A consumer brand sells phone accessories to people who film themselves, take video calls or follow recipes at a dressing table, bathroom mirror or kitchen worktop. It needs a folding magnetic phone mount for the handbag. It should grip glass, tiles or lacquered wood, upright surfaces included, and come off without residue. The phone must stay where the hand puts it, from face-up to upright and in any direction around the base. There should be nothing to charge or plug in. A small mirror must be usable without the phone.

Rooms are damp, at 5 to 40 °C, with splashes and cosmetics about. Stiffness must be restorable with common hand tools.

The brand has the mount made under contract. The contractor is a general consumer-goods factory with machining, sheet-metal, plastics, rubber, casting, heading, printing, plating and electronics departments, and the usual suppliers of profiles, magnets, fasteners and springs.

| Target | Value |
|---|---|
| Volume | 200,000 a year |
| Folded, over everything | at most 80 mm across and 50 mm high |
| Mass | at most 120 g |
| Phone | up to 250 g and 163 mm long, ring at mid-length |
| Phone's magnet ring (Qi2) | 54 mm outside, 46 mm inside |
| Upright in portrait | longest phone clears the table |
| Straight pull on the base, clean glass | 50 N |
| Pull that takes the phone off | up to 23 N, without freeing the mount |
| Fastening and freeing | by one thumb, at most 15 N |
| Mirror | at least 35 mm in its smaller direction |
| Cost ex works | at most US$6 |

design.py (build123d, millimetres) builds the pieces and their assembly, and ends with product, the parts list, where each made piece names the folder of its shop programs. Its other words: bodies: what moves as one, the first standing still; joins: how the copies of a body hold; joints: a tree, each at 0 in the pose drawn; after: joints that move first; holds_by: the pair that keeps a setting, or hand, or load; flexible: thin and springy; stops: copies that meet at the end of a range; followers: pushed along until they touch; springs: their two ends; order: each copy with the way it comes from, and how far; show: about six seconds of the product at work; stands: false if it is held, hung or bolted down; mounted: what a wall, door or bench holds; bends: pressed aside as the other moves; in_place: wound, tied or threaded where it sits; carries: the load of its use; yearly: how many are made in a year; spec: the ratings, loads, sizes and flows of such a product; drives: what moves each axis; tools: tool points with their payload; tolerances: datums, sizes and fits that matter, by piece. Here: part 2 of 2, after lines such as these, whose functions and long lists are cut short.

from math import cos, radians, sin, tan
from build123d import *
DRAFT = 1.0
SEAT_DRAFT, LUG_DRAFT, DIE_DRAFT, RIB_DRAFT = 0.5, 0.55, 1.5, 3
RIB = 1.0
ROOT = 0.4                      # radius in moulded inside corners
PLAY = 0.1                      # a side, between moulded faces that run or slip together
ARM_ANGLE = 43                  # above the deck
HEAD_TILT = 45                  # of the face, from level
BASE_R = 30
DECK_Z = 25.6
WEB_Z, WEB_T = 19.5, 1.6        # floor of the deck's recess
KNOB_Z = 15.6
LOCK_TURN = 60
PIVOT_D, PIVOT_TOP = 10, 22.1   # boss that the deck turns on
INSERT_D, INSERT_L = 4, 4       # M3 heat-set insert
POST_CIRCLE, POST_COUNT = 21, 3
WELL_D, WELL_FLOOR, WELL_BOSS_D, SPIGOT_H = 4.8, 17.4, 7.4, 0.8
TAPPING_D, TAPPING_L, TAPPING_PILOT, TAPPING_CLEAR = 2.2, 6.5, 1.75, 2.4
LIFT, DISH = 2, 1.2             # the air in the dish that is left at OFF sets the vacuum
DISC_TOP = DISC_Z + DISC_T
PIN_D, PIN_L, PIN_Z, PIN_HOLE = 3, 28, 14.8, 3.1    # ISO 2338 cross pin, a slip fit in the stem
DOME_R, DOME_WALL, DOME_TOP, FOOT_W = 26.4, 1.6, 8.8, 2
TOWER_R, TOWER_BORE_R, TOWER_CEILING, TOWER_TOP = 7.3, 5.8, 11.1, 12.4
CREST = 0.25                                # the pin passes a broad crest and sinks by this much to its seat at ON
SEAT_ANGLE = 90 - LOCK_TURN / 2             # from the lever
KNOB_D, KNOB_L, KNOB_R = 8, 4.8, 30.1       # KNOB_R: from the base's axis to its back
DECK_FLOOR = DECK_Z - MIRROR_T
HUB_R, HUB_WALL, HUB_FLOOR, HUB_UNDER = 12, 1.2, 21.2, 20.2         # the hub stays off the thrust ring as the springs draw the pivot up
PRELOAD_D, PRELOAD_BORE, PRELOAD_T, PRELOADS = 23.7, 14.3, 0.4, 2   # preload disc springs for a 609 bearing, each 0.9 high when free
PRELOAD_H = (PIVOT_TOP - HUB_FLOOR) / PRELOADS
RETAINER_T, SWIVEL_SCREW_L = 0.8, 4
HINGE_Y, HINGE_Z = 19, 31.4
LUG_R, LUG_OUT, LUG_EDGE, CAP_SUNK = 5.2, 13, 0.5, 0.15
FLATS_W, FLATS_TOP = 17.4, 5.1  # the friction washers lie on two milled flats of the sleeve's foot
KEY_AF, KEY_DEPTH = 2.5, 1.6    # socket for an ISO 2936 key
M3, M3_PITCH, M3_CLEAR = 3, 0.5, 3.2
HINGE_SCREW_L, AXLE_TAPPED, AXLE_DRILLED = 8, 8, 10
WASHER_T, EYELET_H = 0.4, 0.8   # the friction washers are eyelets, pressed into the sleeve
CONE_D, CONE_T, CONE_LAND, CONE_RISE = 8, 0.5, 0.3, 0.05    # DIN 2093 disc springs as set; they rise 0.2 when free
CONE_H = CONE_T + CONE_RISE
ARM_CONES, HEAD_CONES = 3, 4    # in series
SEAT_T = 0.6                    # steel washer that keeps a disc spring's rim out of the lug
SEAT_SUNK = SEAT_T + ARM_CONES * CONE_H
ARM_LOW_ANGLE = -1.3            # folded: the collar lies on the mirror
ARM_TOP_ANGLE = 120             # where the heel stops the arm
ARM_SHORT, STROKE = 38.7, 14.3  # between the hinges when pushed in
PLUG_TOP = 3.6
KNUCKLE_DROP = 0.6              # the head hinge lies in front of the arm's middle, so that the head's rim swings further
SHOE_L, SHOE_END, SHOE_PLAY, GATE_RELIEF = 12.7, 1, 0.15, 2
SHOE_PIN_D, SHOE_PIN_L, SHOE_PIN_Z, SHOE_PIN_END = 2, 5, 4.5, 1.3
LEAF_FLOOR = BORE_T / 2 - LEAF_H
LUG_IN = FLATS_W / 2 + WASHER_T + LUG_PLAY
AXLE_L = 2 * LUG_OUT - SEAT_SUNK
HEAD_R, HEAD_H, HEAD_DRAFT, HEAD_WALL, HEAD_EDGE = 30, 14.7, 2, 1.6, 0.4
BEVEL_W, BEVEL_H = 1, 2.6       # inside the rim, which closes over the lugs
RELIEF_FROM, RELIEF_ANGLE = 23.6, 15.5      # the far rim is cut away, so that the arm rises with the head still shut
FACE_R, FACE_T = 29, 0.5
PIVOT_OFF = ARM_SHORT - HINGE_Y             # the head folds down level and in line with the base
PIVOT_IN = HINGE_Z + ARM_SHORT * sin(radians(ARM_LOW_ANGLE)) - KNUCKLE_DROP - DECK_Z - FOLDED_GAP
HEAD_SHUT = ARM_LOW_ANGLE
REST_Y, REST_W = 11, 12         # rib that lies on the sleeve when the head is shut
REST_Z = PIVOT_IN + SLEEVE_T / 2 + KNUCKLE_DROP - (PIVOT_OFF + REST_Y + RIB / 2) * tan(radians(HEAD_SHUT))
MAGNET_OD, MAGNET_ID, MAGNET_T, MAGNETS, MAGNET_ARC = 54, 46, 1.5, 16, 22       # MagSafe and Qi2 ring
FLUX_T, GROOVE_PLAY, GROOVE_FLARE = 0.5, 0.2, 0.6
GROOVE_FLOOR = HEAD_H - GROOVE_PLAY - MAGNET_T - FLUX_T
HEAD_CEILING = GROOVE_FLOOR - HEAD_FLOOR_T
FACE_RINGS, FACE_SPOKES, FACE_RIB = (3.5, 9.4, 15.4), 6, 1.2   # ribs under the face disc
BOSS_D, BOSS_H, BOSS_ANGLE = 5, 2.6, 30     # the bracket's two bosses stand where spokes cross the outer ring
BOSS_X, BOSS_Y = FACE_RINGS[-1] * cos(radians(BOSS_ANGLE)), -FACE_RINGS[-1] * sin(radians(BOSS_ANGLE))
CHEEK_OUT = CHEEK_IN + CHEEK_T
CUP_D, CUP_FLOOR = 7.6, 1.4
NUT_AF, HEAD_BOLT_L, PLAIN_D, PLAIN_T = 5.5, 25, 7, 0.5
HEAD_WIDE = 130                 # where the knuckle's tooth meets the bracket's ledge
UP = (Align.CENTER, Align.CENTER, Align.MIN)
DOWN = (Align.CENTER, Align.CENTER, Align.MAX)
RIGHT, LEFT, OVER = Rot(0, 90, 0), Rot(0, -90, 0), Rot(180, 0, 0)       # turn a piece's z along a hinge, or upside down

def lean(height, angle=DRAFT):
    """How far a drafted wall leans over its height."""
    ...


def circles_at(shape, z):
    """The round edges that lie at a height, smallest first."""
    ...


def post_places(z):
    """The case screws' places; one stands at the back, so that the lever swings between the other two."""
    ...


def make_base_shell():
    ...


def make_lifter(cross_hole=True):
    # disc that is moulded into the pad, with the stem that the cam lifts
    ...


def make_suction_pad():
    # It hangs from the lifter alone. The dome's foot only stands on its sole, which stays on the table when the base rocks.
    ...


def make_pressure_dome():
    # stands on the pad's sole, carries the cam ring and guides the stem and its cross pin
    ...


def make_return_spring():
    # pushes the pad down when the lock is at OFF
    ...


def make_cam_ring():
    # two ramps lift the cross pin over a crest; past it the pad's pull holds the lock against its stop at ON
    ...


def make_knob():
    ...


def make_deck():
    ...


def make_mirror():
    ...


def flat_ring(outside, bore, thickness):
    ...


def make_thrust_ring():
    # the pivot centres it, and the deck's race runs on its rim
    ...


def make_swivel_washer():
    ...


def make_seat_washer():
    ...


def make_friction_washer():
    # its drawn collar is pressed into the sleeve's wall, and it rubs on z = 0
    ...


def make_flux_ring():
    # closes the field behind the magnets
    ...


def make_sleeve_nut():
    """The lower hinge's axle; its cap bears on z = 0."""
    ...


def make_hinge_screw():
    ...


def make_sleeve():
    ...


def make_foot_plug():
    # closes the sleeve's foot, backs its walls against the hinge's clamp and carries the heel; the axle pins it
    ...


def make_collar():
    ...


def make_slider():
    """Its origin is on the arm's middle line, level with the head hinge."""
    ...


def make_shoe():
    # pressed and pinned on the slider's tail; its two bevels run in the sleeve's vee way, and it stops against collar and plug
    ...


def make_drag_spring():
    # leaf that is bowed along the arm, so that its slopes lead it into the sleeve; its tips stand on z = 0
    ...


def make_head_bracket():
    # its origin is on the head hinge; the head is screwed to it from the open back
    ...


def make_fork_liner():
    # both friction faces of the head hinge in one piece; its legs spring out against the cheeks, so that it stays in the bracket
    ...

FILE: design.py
def make_head_shell():
    inner, groove_in, groove_out = HEAD_R - HEAD_WALL, MAGNET_ID / 2 - GROOVE_PLAY, MAGNET_OD / 2 + GROOVE_PLAY
    depth = HEAD_H - GROOVE_FLOOR
    taper = lean(depth, RIB_DRAFT)
    with BuildPart() as head:
        with BuildSketch(Plane.XZ) as section:
            # the hollow back swallows the arm and lugs when the mount is folded
            # the magnets' groove has a flared mouth, which leads them in and keeps the wall even
            Polygon((inner + BEVEL_W, 0), (HEAD_R, 0), (HEAD_R - lean(HEAD_H, HEAD_DRAFT), HEAD_H),
                    (groove_out + GROOVE_FLARE + PLAY, HEAD_H), (groove_out + GROOVE_FLARE, HEAD_H - MAGNET_T + FLUX_T),
                    (groove_out + lean(depth - MAGNET_T, RIB_DRAFT), HEAD_H - MAGNET_T), (groove_out, GROOVE_FLOOR),
                    (0, GROOVE_FLOOR), (0, HEAD_CEILING),
                    (inner - lean(HEAD_CEILING, HEAD_DRAFT), HEAD_CEILING), (inner - lean(BEVEL_H, HEAD_DRAFT), BEVEL_H), align=None)
            # rings that carry the face disc; the outer one centres the magnets
            with Locations(*[(r, GROOVE_FLOOR) for r in (*FACE_RINGS, groove_in - FACE_RIB / 2)]):
                Trapezoid(FACE_RIB, depth, 90 - RIB_DRAFT, align=(Align.CENTER, Align.MIN))
            fillet(section.vertices().filter_by(lambda v: abs(v.Y - GROOVE_FLOOR) < 0.001 and 0 < v.X < groove_in - taper), ROOT)
        revolve(axis=Axis.Z)
        fillet([circles_at(head, 0)[-1], circles_at(head, HEAD_H)[-1], *circles_at(head, HEAD_CEILING)], HEAD_EDGE)
        with BuildSketch(Plane.XY.offset(GROOVE_FLOOR)), PolarLocations(FACE_RINGS[0], FACE_SPOKES, BOSS_ANGLE):
            Rectangle(groove_in - FACE_RIB / 2 - FACE_RINGS[0], FACE_RIB, align=(Align.MIN, Align.CENTER))
        extrude(amount=depth, taper=RIB_DRAFT)
        # bosses that locate the bracket and take its screws
        with Locations((0, BOSS_Y, HEAD_CEILING)), GridLocations(2 * BOSS_X, 0, 2, 1):
            Cone(BOSS_D / 2 + PLAY, BOSS_D / 2 - PLAY, HEAD_H - HEAD_CEILING, align=UP)
            Cone(BOSS_D / 2 - PLAY / 2, BOSS_D / 2, BOSS_H, align=DOWN)
            Hole(TAPPING_PILOT / 2)
        # rest that lies on the sleeve when the head is shut
        with BuildSketch(Plane.XY.offset(HEAD_CEILING)), Locations((0, REST_Y)):
            SlotOverall(REST_W, RIB + PLAY)
        extrude(amount=REST_Z - HEAD_CEILING, taper=DRAFT)
        # relief of the far rim
        with BuildSketch(Plane.YZ), Locations((RELIEF_FROM, 0)):
            Polygon((0, 0), (HEAD_R, 0), (HEAD_R, lean(HEAD_R, RELIEF_ANGLE)), align=None)
        extrude(amount=HEAD_R, both=True, mode=Mode.SUBTRACT)
    return head.part


def make_face_disc():
    with BuildPart() as disc:
        Cylinder(FACE_R, FACE_T, align=UP)
    return disc.part


# Bought pieces

def make_magnet():
    with BuildPart() as magnet:
        with BuildSketch(Plane.XZ), Locations((MAGNET_ID / 2, 0)):
            Rectangle((MAGNET_OD - MAGNET_ID) / 2, MAGNET_T, align=(Align.MIN, Align.MIN))
        revolve(axis=Axis.Z, revolution_arc=MAGNET_ARC)
    return magnet.part


def disc_spring(outside, inside, thickness, high):
    """As it is set. Its rim bears on z = 0."""
    bore, rim = inside / 2, outside / 2
    with BuildPart() as spring:
        with BuildSketch(Plane.XZ):
            Polygon((rim - CONE_LAND, 0), (rim, 0), (rim, thickness), (bore + CONE_LAND, high), (bore, high), (bore, high - thickness), align=None)
        revolve(axis=Axis.Z)
    return spring.part


def make_disc_spring():
    return disc_spring(CONE_D, M3_CLEAR, CONE_T, CONE_H)


def make_swivel_spring():
    return disc_spring(PRELOAD_D, PRELOAD_BORE, PRELOAD_T, PRELOAD_H)


def make_plain_washer():
    """ISO 7089 M3."""
    return flat_ring(PLAIN_D, M3_CLEAR, PLAIN_T)


def make_insert():
    with BuildPart() as insert:
        Cylinder(INSERT_D / 2, INSERT_L, align=DOWN)
        Hole(M3 / 2)
    return insert.part


def dowel(diameter, length):
    """ISO 2338."""
    with BuildPart() as pin:
        Cylinder(diameter / 2, length, align=UP)
        chamfer(pin.edges().filter_by(GeomType.CIRCLE), diameter / 10)
    return pin.part


def make_cross_pin():
    return dowel(PIN_D, PIN_L)


def make_shoe_pin():
    return dowel(SHOE_PIN_D, SHOE_PIN_L)


def make_swivel_screw():
    """M3 wafer-head screw with a cross recess. Its flat head stays clear of the mirror, which turns over it."""
    head_r, head_h = 2.75, 0.8
    with BuildPart() as screw:
        Cylinder(M3 / 2, SWIVEL_SCREW_L, align=DOWN)
        chamfer(circles_at(screw, -SWIVEL_SCREW_L), 0.35)
        Cylinder(head_r, head_h, align=UP)
        fillet(circles_at(screw, head_h), 0.3)
        with Locations((0, 0, head_h)), PolarLocations(0, 2, angular_range=180):
            Box(2.6, 0.6, 0.6, align=DOWN, mode=Mode.SUBTRACT)
    return screw.part


def make_head_bolt():
    """ISO 4762 M3. It takes the lower hinge's key, and lies free once the two bracket screws have let the head off."""
    head_r, head_h = 2.75, 3
    with BuildPart() as bolt:
        Cylinder(M3 / 2, HEAD_BOLT_L, align=DOWN)
        chamfer(circles_at(bolt, -HEAD_BOLT_L), 0.35)
        Cylinder(head_r, head_h, align=UP)
        chamfer(circles_at(bolt, head_h), 0.25)
        with BuildSketch(Plane.XY.offset(head_h)):
            RegularPolygon(KEY_AF / 2, 6, major_radius=False)
        extrude(amount=-KEY_DEPTH, mode=Mode.SUBTRACT)
    return bolt.part


def make_tapping_screw():
    head_r, head_h = 2.1, 1.8
    with BuildPart() as screw:
        with BuildSketch(Plane.XZ):
            Polygon((0, -TAPPING_L), (0.2, -TAPPING_L), (TAPPING_D / 2, 1.8 - TAPPING_L), (TAPPING_D / 2, 0), (head_r, 0),
                    (head_r, 1), (1.4, head_h), (0, head_h), align=None)
        revolve(axis=Axis.Z)
        with Locations((0, 0, head_h)), PolarLocations(0, 2, angular_range=180):
            Box(2.2, 0.5, 1, align=DOWN, mode=Mode.SUBTRACT)
    return screw.part


def make_lock_nut():
    """ISO 10511 M3."""
    with BuildPart() as nut:
        with BuildSketch():
            RegularPolygon(NUT_AF / 2, 6, major_radius=False)
        extrude(amount=2.4)
        with Locations((0, 0, 2.4)):
            Cone(2.6, 2.2, 1.6, align=UP)
        Hole(M3 / 2)
    return nut.part


# Places

def in_series(count, high, flipped=1):
    """A stack of disc springs from z = 0 up; every second one is turned over."""
    return [Pos(0, 0, (k + 1) * high) * OVER if k % 2 == flipped else Pos(0, 0, k * high) for k in range(count)]


hinge_at = Pos(0, HINGE_Y, HINGE_Z)
arm_at = hinge_at * Rot(90 - ARM_ANGLE, 0, 0)
slider_at = arm_at * Pos(0, 0, ARM_SHORT + STROKE)
shoe_at = arm_at * Pos(0, 0, PLUG_TOP + STROKE)
bracket_at = Pos((slider_at * Pos(0, -KNUCKLE_DROP, 0)).position) * Rot(HEAD_TILT, 0, 0)
head_at = bracket_at * Pos(0, PIVOT_OFF, -PIVOT_IN)
arm_stack_at = hinge_at * RIGHT * Pos(0, 0, LUG_OUT - SEAT_SUNK + SEAT_T)
head_stack_at = bracket_at * RIGHT * Pos(0, 0, CHEEK_OUT + PLAIN_T)
knob_at = Rot(0, 0, LOCK_TURN / 2) * Pos(0, -KNOB_R, KNOB_Z) * Rot(90, 0, 0)

if __name__ == "__main__":
    tapping_screw, magnet, cone, swivel_spring = make_tapping_screw(), make_magnet(), make_disc_spring(), make_swivel_spring()
    friction_washer, plain_washer = make_friction_washer(), make_plain_washer()
    assembly = Compound(children=[
        Location() * make_base_shell(),  # Base shell-1
        Location() * make_suction_pad(),  # Suction pad-1
        Location() * make_lifter(),  # Lifter-1
        Pos(0, 0, DISC_TOP) * make_return_spring(),  # Return spring-1
        Location() * make_pressure_dome(),  # Pressure dome-1
        Rot(0, 0, -SEAT_ANGLE) * make_cam_ring(),  # Cam ring-1
        Pos(-PIN_L / 2, 0, PIN_Z) * RIGHT * make_cross_pin(),  # Cross pin-1
        knob_at * make_knob(),  # Knob-1
        *[place * tapping_screw for place in post_places(WELL_FLOOR)],  # Case screw
        Pos(0, 0, PIVOT_TOP) * make_insert(),  # Insert-1
        Pos(0, 0, WEB_Z) * make_thrust_ring(),  # Thrust ring-1
        Location() * make_deck(),  # Deck-1
        *[Pos(0, 0, HUB_FLOOR) * place * swivel_spring for place in in_series(PRELOADS, PRELOAD_H)],  # Swivel spring
        Pos(0, 0, PIVOT_TOP) * make_swivel_washer(),  # Swivel washer-1
        Pos(0, 0, PIVOT_TOP + RETAINER_T) * make_swivel_screw(),  # Swivel screw-1
        Pos(0, 0, DECK_FLOOR) * make_mirror(),  # Mirror-1
        hinge_at * LEFT * Pos(0, 0, LUG_OUT) * make_sleeve_nut(),  # Sleeve nut-1
        *[hinge_at * side * Pos(0, 0, FLATS_W / 2 + WASHER_T) * OVER * friction_washer for side in (RIGHT, LEFT)],  # Friction washer
        arm_stack_at * Pos(0, 0, -SEAT_T) * make_seat_washer(),  # Seat washer-1
        *[arm_stack_at * place * cone for place in in_series(ARM_CONES, CONE_H)],  # Disc spring
        hinge_at * RIGHT * Pos(0, 0, LUG_OUT) * make_hinge_screw(),  # Hinge screw-1
        arm_at * make_sleeve(),  # Sleeve-1
        arm_at * make_foot_plug(),  # Foot plug-1
        arm_at * make_collar(),  # Collar-1
        slider_at * make_slider(),  # Slider-1
        shoe_at * make_shoe(),  # Shoe-1
        shoe_at * Pos(0, SHOE_PIN_END, SHOE_PIN_Z) * Rot(90, 0, 0) * make_shoe_pin(),  # Shoe pin-1
        shoe_at * Pos(0, LEAF_FLOOR, SHOE_L / 2) * Rot(-90, 0, 90) * make_drag_spring(),  # Drag spring-1
        bracket_at * make_head_bracket(),  # Head bracket-1
        bracket_at * make_fork_liner(),  # Fork liner-1
        *[bracket_at * side * Pos(0, 0, CHEEK_OUT) * plain_washer for side in (RIGHT, LEFT)],  # Plain washer
        *[head_stack_at * place * cone for place in in_series(HEAD_CONES, CONE_H, flipped=0)],  # Disc spring
        head_stack_at * Pos(0, 0, HEAD_CONES * CONE_H) * make_lock_nut(),  # Lock nut-1
        bracket_at * LEFT * Pos(0, 0, CHEEK_OUT + PLAIN_T) * make_head_bolt(),  # Head bolt-1
        head_at * make_head_shell(),  # Head shell-1
        *[head_at * Pos(x, BOSS_Y, HEAD_CEILING - BOSS_H - CUP_FLOOR) * OVER * tapping_screw for x in (BOSS_X, -BOSS_X)],  # Bracket screw
        head_at * Pos(0, 0, GROOVE_FLOOR) * make_flux_ring(),  # Flux ring-1
        *[head_at * Rot(0, 0, k * 360 / MAGNETS) * Pos(0, 0, GROOVE_FLOOR + FLUX_T) * magnet for k in range(MAGNETS)],  # Magnet
        head_at * Pos(0, 0, HEAD_H) * make_face_disc(),  # Face disc-1
    ])

HEAD_OPEN = ARM_ANGLE + HEAD_TILT
HEAD_FREE_AT = 14               # the arm's angle at which the head swings from shut to wide open, clear of the base
PAYLOAD_KG = 0.25

PINK, BLACK = "#e9c3d2 plastic", "black plastic"
along_arm = [0, -cos(radians(ARM_ANGLE)), sin(radians(ARM_ANGLE))]
down_arm = [-v for v in along_arm]
arm_back = [0, sin(radians(ARM_ANGLE)), cos(radians(ARM_ANGLE))]
face_way = [0, -sin(radians(HEAD_TILT)), cos(radians(HEAD_TILT))]
knob_way = [sin(radians(LOCK_TURN / 2)), -cos(radians(LOCK_TURN / 2)), 0]
head_back = [-v for v in face_way]
face_centre = list((head_at * Pos(0, 0, HEAD_H + FACE_T)).position)
above, below, right, left = [0, 0, 1], [0, 0, -1], [1, 0, 0], [-1, 0, 0]
magnets = [f"Magnet-{k + 1}" for k in range(MAGNETS)]
case_screws = [f"Case screw-{k + 1}" for k in range(POST_COUNT)]
swivel_springs = [f"Swivel spring-{k + 1}" for k in range(PRELOADS)]
arm_cones = [f"Disc spring-{k + 1}" for k in range(ARM_CONES)]
head_cones = [f"Disc spring-{ARM_CONES + k + 1}" for k in range(HEAD_CONES)]
GREASE = "silicone grease with PTFE"

product = {
    "name": "Folding magnetic phone with slide-lock suction base",
    "yearly": 200000,
    "pieces": {
        "Base shell": {"folder": "base_shell", "material": "PC-ABS", "finish": PINK},
        "Suction pad": {"folder": "suction_pad", "material": "TPE", "finish": "#c2c0bf plastic"},      # 50 Shore A
        "Lifter": {"folder": "lifter", "material": "zinc", "finish": "zinc"},
        "Return spring": {"folder": "return_spring", "material": "stainless steel 304", "finish": "stainless steel"},
        "Pressure dome": {"folder": "pressure_dome", "material": "PC-ABS", "finish": BLACK},
        "Cam ring": {"folder": "cam_ring", "material": "acetal (POM)", "finish": BLACK},
        "Knob": {"folder": "knob", "material": "zinc", "finish": "chrome"},
        "Thrust ring": {"folder": "thrust_ring", "material": "PET", "finish": "white plastic"},
        "Deck": {"folder": "deck", "material": "PBT-GF30", "finish": PINK},
        "Swivel washer": {"folder": "swivel_washer", "material": "stainless spring steel 301", "finish": "stainless steel"},
        "Mirror": {"folder": "mirror", "material": "PC", "finish": "#f8dac2 plastic"},      # metallised, adhesive-backed sheet
        "Sleeve nut": {"folder": "sleeve_nut", "material": "cold-heading steel C10C", "finish": "nickel",
                       "threads": [{"male": False, "d": M3, "pitch": M3_PITCH, "from": [0, 0, -AXLE_L], "to": [0, 0, AXLE_TAPPED - AXLE_L]}]},
        # a nylon patch on its thread locks the hinge screw
        "Hinge screw": {"folder": "hinge_screw", "material": "cold-heading steel C10C", "finish": "nickel",
                        "threads": [{"male": True, "d": M3, "pitch": M3_PITCH, "from": [0, 0, -2 * M3_PITCH], "to": [0, 0, -HINGE_SCREW_L]}]},
        "Friction washer": {"folder": "friction_washer", "material": "stainless steel 304", "finish": "stainless steel"},
        "Seat washer": {"folder": "seat_washer", "material": "stainless spring steel 301", "finish": "stainless steel"},
        "Sleeve": {"folder": "sleeve", "material": "aluminium 6063-T6", "finish": "polished aluminium"},
        "Foot plug": {"folder": "foot_plug", "material": "PBT-GF30", "finish": "#9aa3a5 plastic"},
        "Collar": {"folder": "collar", "material": "acetal (POM)", "finish": "#dda3b8 plastic"},
        "Slider": {"folder": "slider", "material": "PBT-GF30", "finish": PINK},
        "Shoe": {"folder": "shoe", "material": "acetal (POM)", "finish": "white plastic"},
        "Drag spring": {"folder": "drag_spring", "material": "stainless spring steel 301", "finish": "stainless steel", "flexible": True},
        "Head bracket": {"folder": "head_bracket", "material": "PBT-GF30", "finish": PINK},
        "Fork liner": {"folder": "fork_liner", "material": "stainless steel 304", "finish": "stainless steel"},
        "Head shell": {"folder": "head_shell", "material": "PC-ABS", "finish": PINK},
        "Flux ring": {"folder": "flux_ring", "material": "steel DC01", "finish": "zinc steel"},
        "Face disc": {"folder": "face_disc", "material": "PC", "finish": "#e8cbd8 paint"},      # adhesive-backed, soft-touch lacquer
        "Cross pin": {"bought": f"dowel pin {PIN_D}x{PIN_L}", "material": "stainless steel 304", "finish": "stainless steel", "grams": 1.54},
        "Shoe pin": {"bought": f"dowel pin {SHOE_PIN_D}x{SHOE_PIN_L}", "material": "stainless steel 304", "finish": "stainless steel", "grams": 0.12},
        "Case screw": {"bought": f"TAPPING {TAPPING_D}x{TAPPING_L}"},
        "Bracket screw": {"bought": f"TAPPING {TAPPING_D}x{TAPPING_L}"},
        "Insert": {"bought": f"INSERT M3x{INSERT_L}"},
        "Swivel spring": {"bought": "ball-bearing disc spring 23.7 x 14.3 x 0.4, free height 0.9, 75 N at 0.5", "material": "stainless spring steel 301",
                          "finish": "stainless steel", "grams": 0.88},
        "Swivel screw": {"bought": f"wafer-head screw M3x{SWIVEL_SCREW_L}, head 5.5 x 0.8, cross recess", "material": "stainless steel 304",
                         "finish": "stainless steel", "grams": 0.3,
                         "threads": [{"male": True, "d": M3, "pitch": M3_PITCH, "from": [0, 0, 0], "to": [0, 0, -SWIVEL_SCREW_L]}]},
        "Head bolt": {"bought": f"socket-head screw M3x{HEAD_BOLT_L}, head 5.5 x 3, 2.5 mm hexagon", "material": "stainless steel 304",
                      "finish": "stainless steel", "grams": 1.87,
                      "threads": [{"male": True, "d": M3, "pitch": M3_PITCH, "from": [0, 0, 18 - HEAD_BOLT_L], "to": [0, 0, -HEAD_BOLT_L]}]},
        "Lock nut": {"bought": "ISO10511 M3"},
        "Plain washer": {"bought": "ISO7089 M3"},
        "Disc spring": {"bought": "disc spring DIN 2093 8 x 3.2 x 0.5, free height 0.7, 329 N at 0.55", "material": "stainless spring steel 301",
                        "finish": "stainless steel", "grams": 0.17},
        "Magnet": {"bought": "neodymium arc magnet N52H, 54 x 46 x 1.5, 22 degrees, two poles on its face", "material": "neodymium",
                   "finish": "nickel", "grams": 0.43},
    },
    "bodies": {
        "lifter": ["Suction pad-1", "Lifter-1", "Cross pin-1"],
        "base": ["Base shell-1", "Pressure dome-1", "Return spring-1", *case_screws, "Insert-1", "Thrust ring-1",
                 "Swivel spring-2", "Swivel washer-1", "Swivel screw-1"],
        "cam": ["Cam ring-1", "Knob-1"],
        "deck": ["Deck-1", "Mirror-1", "Swivel spring-1", "Sleeve nut-1", "Hinge screw-1", "Seat washer-1", *arm_cones],
        "arm": ["Sleeve-1", "Foot plug-1", "Collar-1", "Friction washer-1", "Friction washer-2"],
        "slider": ["Slider-1", "Shoe-1", "Shoe pin-1", "Drag spring-1"],
        "head": ["Head shell-1", "Head bracket-1", "Fork liner-1", "Plain washer-1", "Plain washer-2", *head_cones,
                 "Head bolt-1", "Lock nut-1", "Bracket screw-1", "Bracket screw-2", "Flux ring-1", *magnets, "Face disc-1"],
    },
    "joins": [
        ["Suction pad-1", "Lifter-1", "overmould"],
        ["Knob-1", "Cam ring-1", "snap"],
        ["Insert-1", "Base shell-1", "press"],      # its knurl is melted in
        ["Mirror-1", "Deck-1", "glue"],
        ["Foot plug-1", "Sleeve-1", "press"],
        ["Collar-1", "Sleeve-1", "press"],
        ["Collar-1", "Sleeve-1", "snap"],
        ["Shoe-1", "Slider-1", "press"],
        ["Shoe pin-1", "Shoe-1", "press"],
        *[[f"Friction washer-{k}", "Sleeve-1", "press"] for k in (1, 2)],
        ["Flux ring-1", "Head shell-1", "glue"],
        *[[m, "Flux ring-1", "glue"] for m in magnets],
        ["Face disc-1", "Head shell-1", "glue"],
    ],
    # Pad: the lift draws about 50 kPa, or 64 N on the stem. The base begins to rock on the dome's foot at 1.7 N m; about that edge a pull
    #   of 16 to 23 N on the face gives 1.1 to 1.6 N m. Rocking only lifts the crown further: the rim is hooked to nothing and stays down.
    #   To take the mount off, slide the knob to OFF and lift the pad's tab.
    # Lock: with the spring's 13 N, the greased ramps ask 11 N of the thumb to lock and 8 N to unlock (dry, 16 and 13 N).
    #   At OFF the spring has 8.5 N against the 4.5 N that flatten the dish. On the crest it has 5.05 mm, and needs 4.9.
    # Swivel: the springs' drag, on the race and between the two, holds phone and head on a wall. They draw the shell's pivot up a little,
    #   so the deck's hub has room over the thrust ring, and the screw and pegs have room under the mirror.
    # Hinges: the disc springs give 329 N, and draw the lugs and the cheeks shut. The lugs are stiff, so their fork is a close fit.
    #   The stacks are squeezed by 0.45 and 0.6 mm: 0.1 mm of wear or creep costs a fifth, and 50 K moves them by 0.06 mm.
    # Telescope: the leaf (890 MPa) presses slider and shoe into the vee way with 25 N, so they have no play up to 0.16 N m.
    #   They drag with 12 to 15 N against 2.7 N of phone and head.
    # Magnets: an assumed 16 N of pull on the soft-touch face hold about 10 N along it, against the phone's 2.5 N.
    # Stops: the heel bears 50 N at the arm's end, the tooth 30 N at the head's far rim.
    "joints": [
        # At OFF the spring raises the base off the pad's sole; a hand presses it down, which flattens the dish, and the lock then draws the dish up.
        {"name": "pad lift", "type": "slide", "on": "lifter", "moves": "base", "at": [0, 0, PIN_Z], "axis": below, "range": [-LIFT, CREST],
         "grease": GREASE},
        {"name": "lock", "type": "hinge", "on": "base", "moves": "cam", "at": [0, 0, DOME_TOP], "axis": above, "range": [-LOCK_TURN, 0],
         "holds_by": ["Cross pin-1", "Cam ring-1"], "grease": GREASE},
        {"name": "swivel", "type": "hinge", "on": "base", "moves": "deck", "at": [0, 0, HUB_FLOOR], "axis": above,
         "holds_by": ["Swivel spring-2", "Swivel spring-1"]},
        {"name": "arm tilt", "type": "hinge", "on": "deck", "moves": "arm", "at": list(hinge_at.position), "axis": left,
         "range": [ARM_LOW_ANGLE - ARM_ANGLE, ARM_TOP_ANGLE - ARM_ANGLE], "holds_by": ["Friction washer-1", "Deck-1"]},
        {"name": "telescope", "type": "slide", "on": "arm", "moves": "slider", "at": list((shoe_at * Pos(0, 0, SHOE_L / 2)).position), "axis": along_arm,
         "range": [-STROKE, 0], "holds_by": ["Drag spring-1", "Sleeve-1"]},
        # The folded mount opens by lifting the head off the base, and only then tilting it. The head shuts with the telescope in.
        {"name": "head tilt", "type": "hinge", "on": "slider", "moves": "head", "at": list(bracket_at.position), "axis": right,
         "range": [HEAD_SHUT - HEAD_OPEN, HEAD_WIDE - HEAD_OPEN], "after": {"telescope": -STROKE, "arm tilt": HEAD_FREE_AT - ARM_ANGLE},
         "holds_by": ["Fork liner-1", "Slider-1"]},
    ],
    "stops": [
        {"joint": "lock", "at": 0, "between": ["Knob-1", "Base shell-1"]},
        {"joint": "lock", "at": -LOCK_TURN, "between": ["Knob-1", "Base shell-1"]},
        {"joint": "arm tilt", "at": ARM_LOW_ANGLE - ARM_ANGLE, "between": ["Collar-1", "Mirror-1"]},
        {"joint": "arm tilt", "at": ARM_TOP_ANGLE - ARM_ANGLE, "between": ["Foot plug-1", "Deck-1"]},
        {"joint": "telescope", "at": 0, "between": ["Shoe-1", "Collar-1"]},
        {"joint": "telescope", "at": -STROKE, "between": ["Shoe-1", "Foot plug-1"]},
        {"joint": "head tilt", "at": HEAD_SHUT - HEAD_OPEN, "between": ["Head shell-1", "Sleeve-1"]},
        {"joint": "head tilt", "at": HEAD_WIDE - HEAD_OPEN, "between": ["Head bracket-1", "Slider-1"]},
    ],
    "bends": [["Suction pad-1", "Pressure dome-1"]],        # the dome's foot holds the sole down while the crown rises
    "followers": [{"joint": "pad lift", "between": ["Cam ring-1", "Cross pin-1"], "toward": -1}],
    "springs": [{"copy": "Return spring-1", "from": ["lifter", [0, 0, DISC_TOP]], "to": ["base", [0, 0, TOWER_CEILING]]}],
    "order": [
        {"put": ["Lifter-1"]},
        {"put": ["Suction pad-1"], "in_place": "poured"},      # injection-moulded over the lifter
        {"put": ["Return spring-1"], "from": above, "travel": 20},
        # the pad lies on a nest that fills its dish; a clamp holds the dome down on it, and the ring lies at OFF, until the pin is in
        {"put": ["Pressure dome-1"], "from": above, "travel": 20},
        {"put": ["Cam ring-1"], "from": above, "travel": 15, "grease": GREASE},      # on its foot and ramps, and in the pin's channels
        {"put": ["Cross pin-1"], "from": right, "travel": 45},
        {"group": "shell", "steps": [{"put": ["Base shell-1"]}, {"put": ["Insert-1"], "from": above, "travel": 15}]},
        {"put": ["@shell"], "from": above, "travel": 20},
        {"put": case_screws, "from": above, "travel": 20},
        {"put": ["Knob-1"], "from": knob_way, "travel": 15},
        {"put": ["Thrust ring-1"], "from": above, "travel": 15},
        {"put": ["Deck-1"], "from": above, "travel": 15},
        *[{"put": [spring], "from": above, "travel": 20} for spring in swivel_springs],
        {"put": ["Swivel washer-1"], "from": above, "travel": 20},
        {"put": ["Swivel screw-1"], "from": above, "travel": 25},
        {"put": ["Mirror-1"], "from": above, "travel": 20},
        {"group": "arm", "steps": [
            {"put": ["Slider-1"]},
            {"put": ["Collar-1"], "from": down_arm, "travel": 25},
            {"put": ["Shoe-1"], "from": down_arm, "travel": 15},
            {"put": ["Shoe pin-1"], "from": [-v for v in arm_back], "travel": 12},
            {"put": ["Drag spring-1"], "from": arm_back, "travel": 8},
            {"group": "sleeve", "steps": [
                {"put": ["Sleeve-1"]},
                {"put": ["Foot plug-1"], "from": down_arm, "travel": 15},
                {"put": ["Friction washer-1"], "from": right, "travel": 10},
                {"put": ["Friction washer-2"], "from": left, "travel": 10},
            ]},
            {"put": ["@sleeve"], "from": down_arm, "travel": 20},
            {"group": "fork", "steps": [{"put": ["Head bracket-1"]}, {"put": ["Fork liner-1"], "from": head_back, "travel": 15}]},
            {"put": ["@fork"], "from": face_way, "travel": 15},
            {"group": "bolt", "steps": [{"put": ["Head bolt-1"]}, {"put": ["Plain washer-2"], "from": right, "travel": 30}]},
            {"put": ["@bolt"], "from": left, "travel": 32},
            # the bolt's end carries the stack until the nut is on
            *[{"put": [washer], "from": right, "travel": 12} for washer in ("Plain washer-1", *head_cones)],
            {"put": ["Lock nut-1"], "from": right, "travel": 10},       # run in until the springs are flat, then 145 degrees back
            {"put": ["Head shell-1"], "from": face_way, "travel": 25},
            {"put": ["Bracket screw-1", "Bracket screw-2"], "from": head_back, "travel": 20},
            {"put": ["Flux ring-1"], "from": face_way, "travel": 10},
            {"put": magnets[0::2], "from": face_way, "travel": 10},
            {"put": magnets[1::2], "from": face_way, "travel": 10},
            {"put": ["Face disc-1"], "from": face_way, "travel": 10},
        ]},
        {"put": ["@arm"], "from": above, "travel": 20},
        {"put": ["Sleeve nut-1"], "from": left, "travel": 45},
        {"put": ["Seat washer-1"], "from": right, "travel": 20},
        {"group": "screw", "steps": [{"put": ["Hinge screw-1"]}, *[{"put": [spring], "from": left, "travel": 12} for spring in arm_cones[::-1]]]},
        {"put": ["@screw"], "from": right, "travel": 30},       # run in until the arm drags with 0.55 N m
    ],
    # the width of the lower hinge's fork, and of the foot that stands in it
    "tolerances": {
        "Deck": {"datums": [[-LUG_IN, HINGE_Y, DECK_Z + 2]], "features": [{"at": [LUG_IN, HINGE_Y, DECK_Z + 2], "place": 0.07}]},
        "Sleeve": {"datums": [[-FLATS_W / 2, 0, PLUG_TOP]], "features": [{"at": [FLATS_W / 2, 0, PLUG_TOP], "place": 0.03}]},
    },
    "show": [
        {"move": {"lock": -LOCK_TURN}, "seconds": 0.5},
        {"move": {"telescope": -STROKE}, "seconds": 0.5},
        {"move": {"arm tilt": ARM_LOW_ANGLE - ARM_ANGLE, "head tilt": HEAD_SHUT - HEAD_OPEN}, "seconds": 1},
        {"move": {"lock": 0}, "seconds": 0.7},
        {"move": {"arm tilt": 45, "head tilt": HEAD_WIDE - HEAD_OPEN}, "seconds": 1.2},
        {"move": {"telescope": 0}, "seconds": 0.5},
        {"move": {"swivel": 360}, "seconds": 1.4},
        {"move": {"arm tilt": HEAD_WIDE - 90 - ARM_ANGLE}, "seconds": 0.6},
        {"move": {"arm tilt": 0, "head tilt": 0}, "seconds": 0.6},
    ],
    "drives": [],
    "tools": [{"on": "Face disc-1", "at": face_centre, "payload_kg": PAYLOAD_KG}],
    "carries": [{"on": ["Face disc-1"], "newtons": PAYLOAD_KG * 9.8}],
    "stands": False, "mounted": ["Suction pad-1"],      # held down by its suction; it also stands with the lock at OFF
    "spec": {
        "grams": 92,
        "size": [2 * BASE_R, None, None],
        "work": [{"drive": "lock", "by": "finger", "out": "pad lift", "travel": LIFT, "newtons": 64}],
        "loads": [{"joint": "arm tilt", "newton_metres": 0.7}, {"joint": "head tilt", "newton_metres": 0.4},
                  {"on": "Head shell-1", "newtons": 23, "way": face_way, "at": face_centre},        # the phone is pulled off
                  {"on": "Base shell-1", "newtons": 50, "way": above}],                             # pull against the suction
    },
}
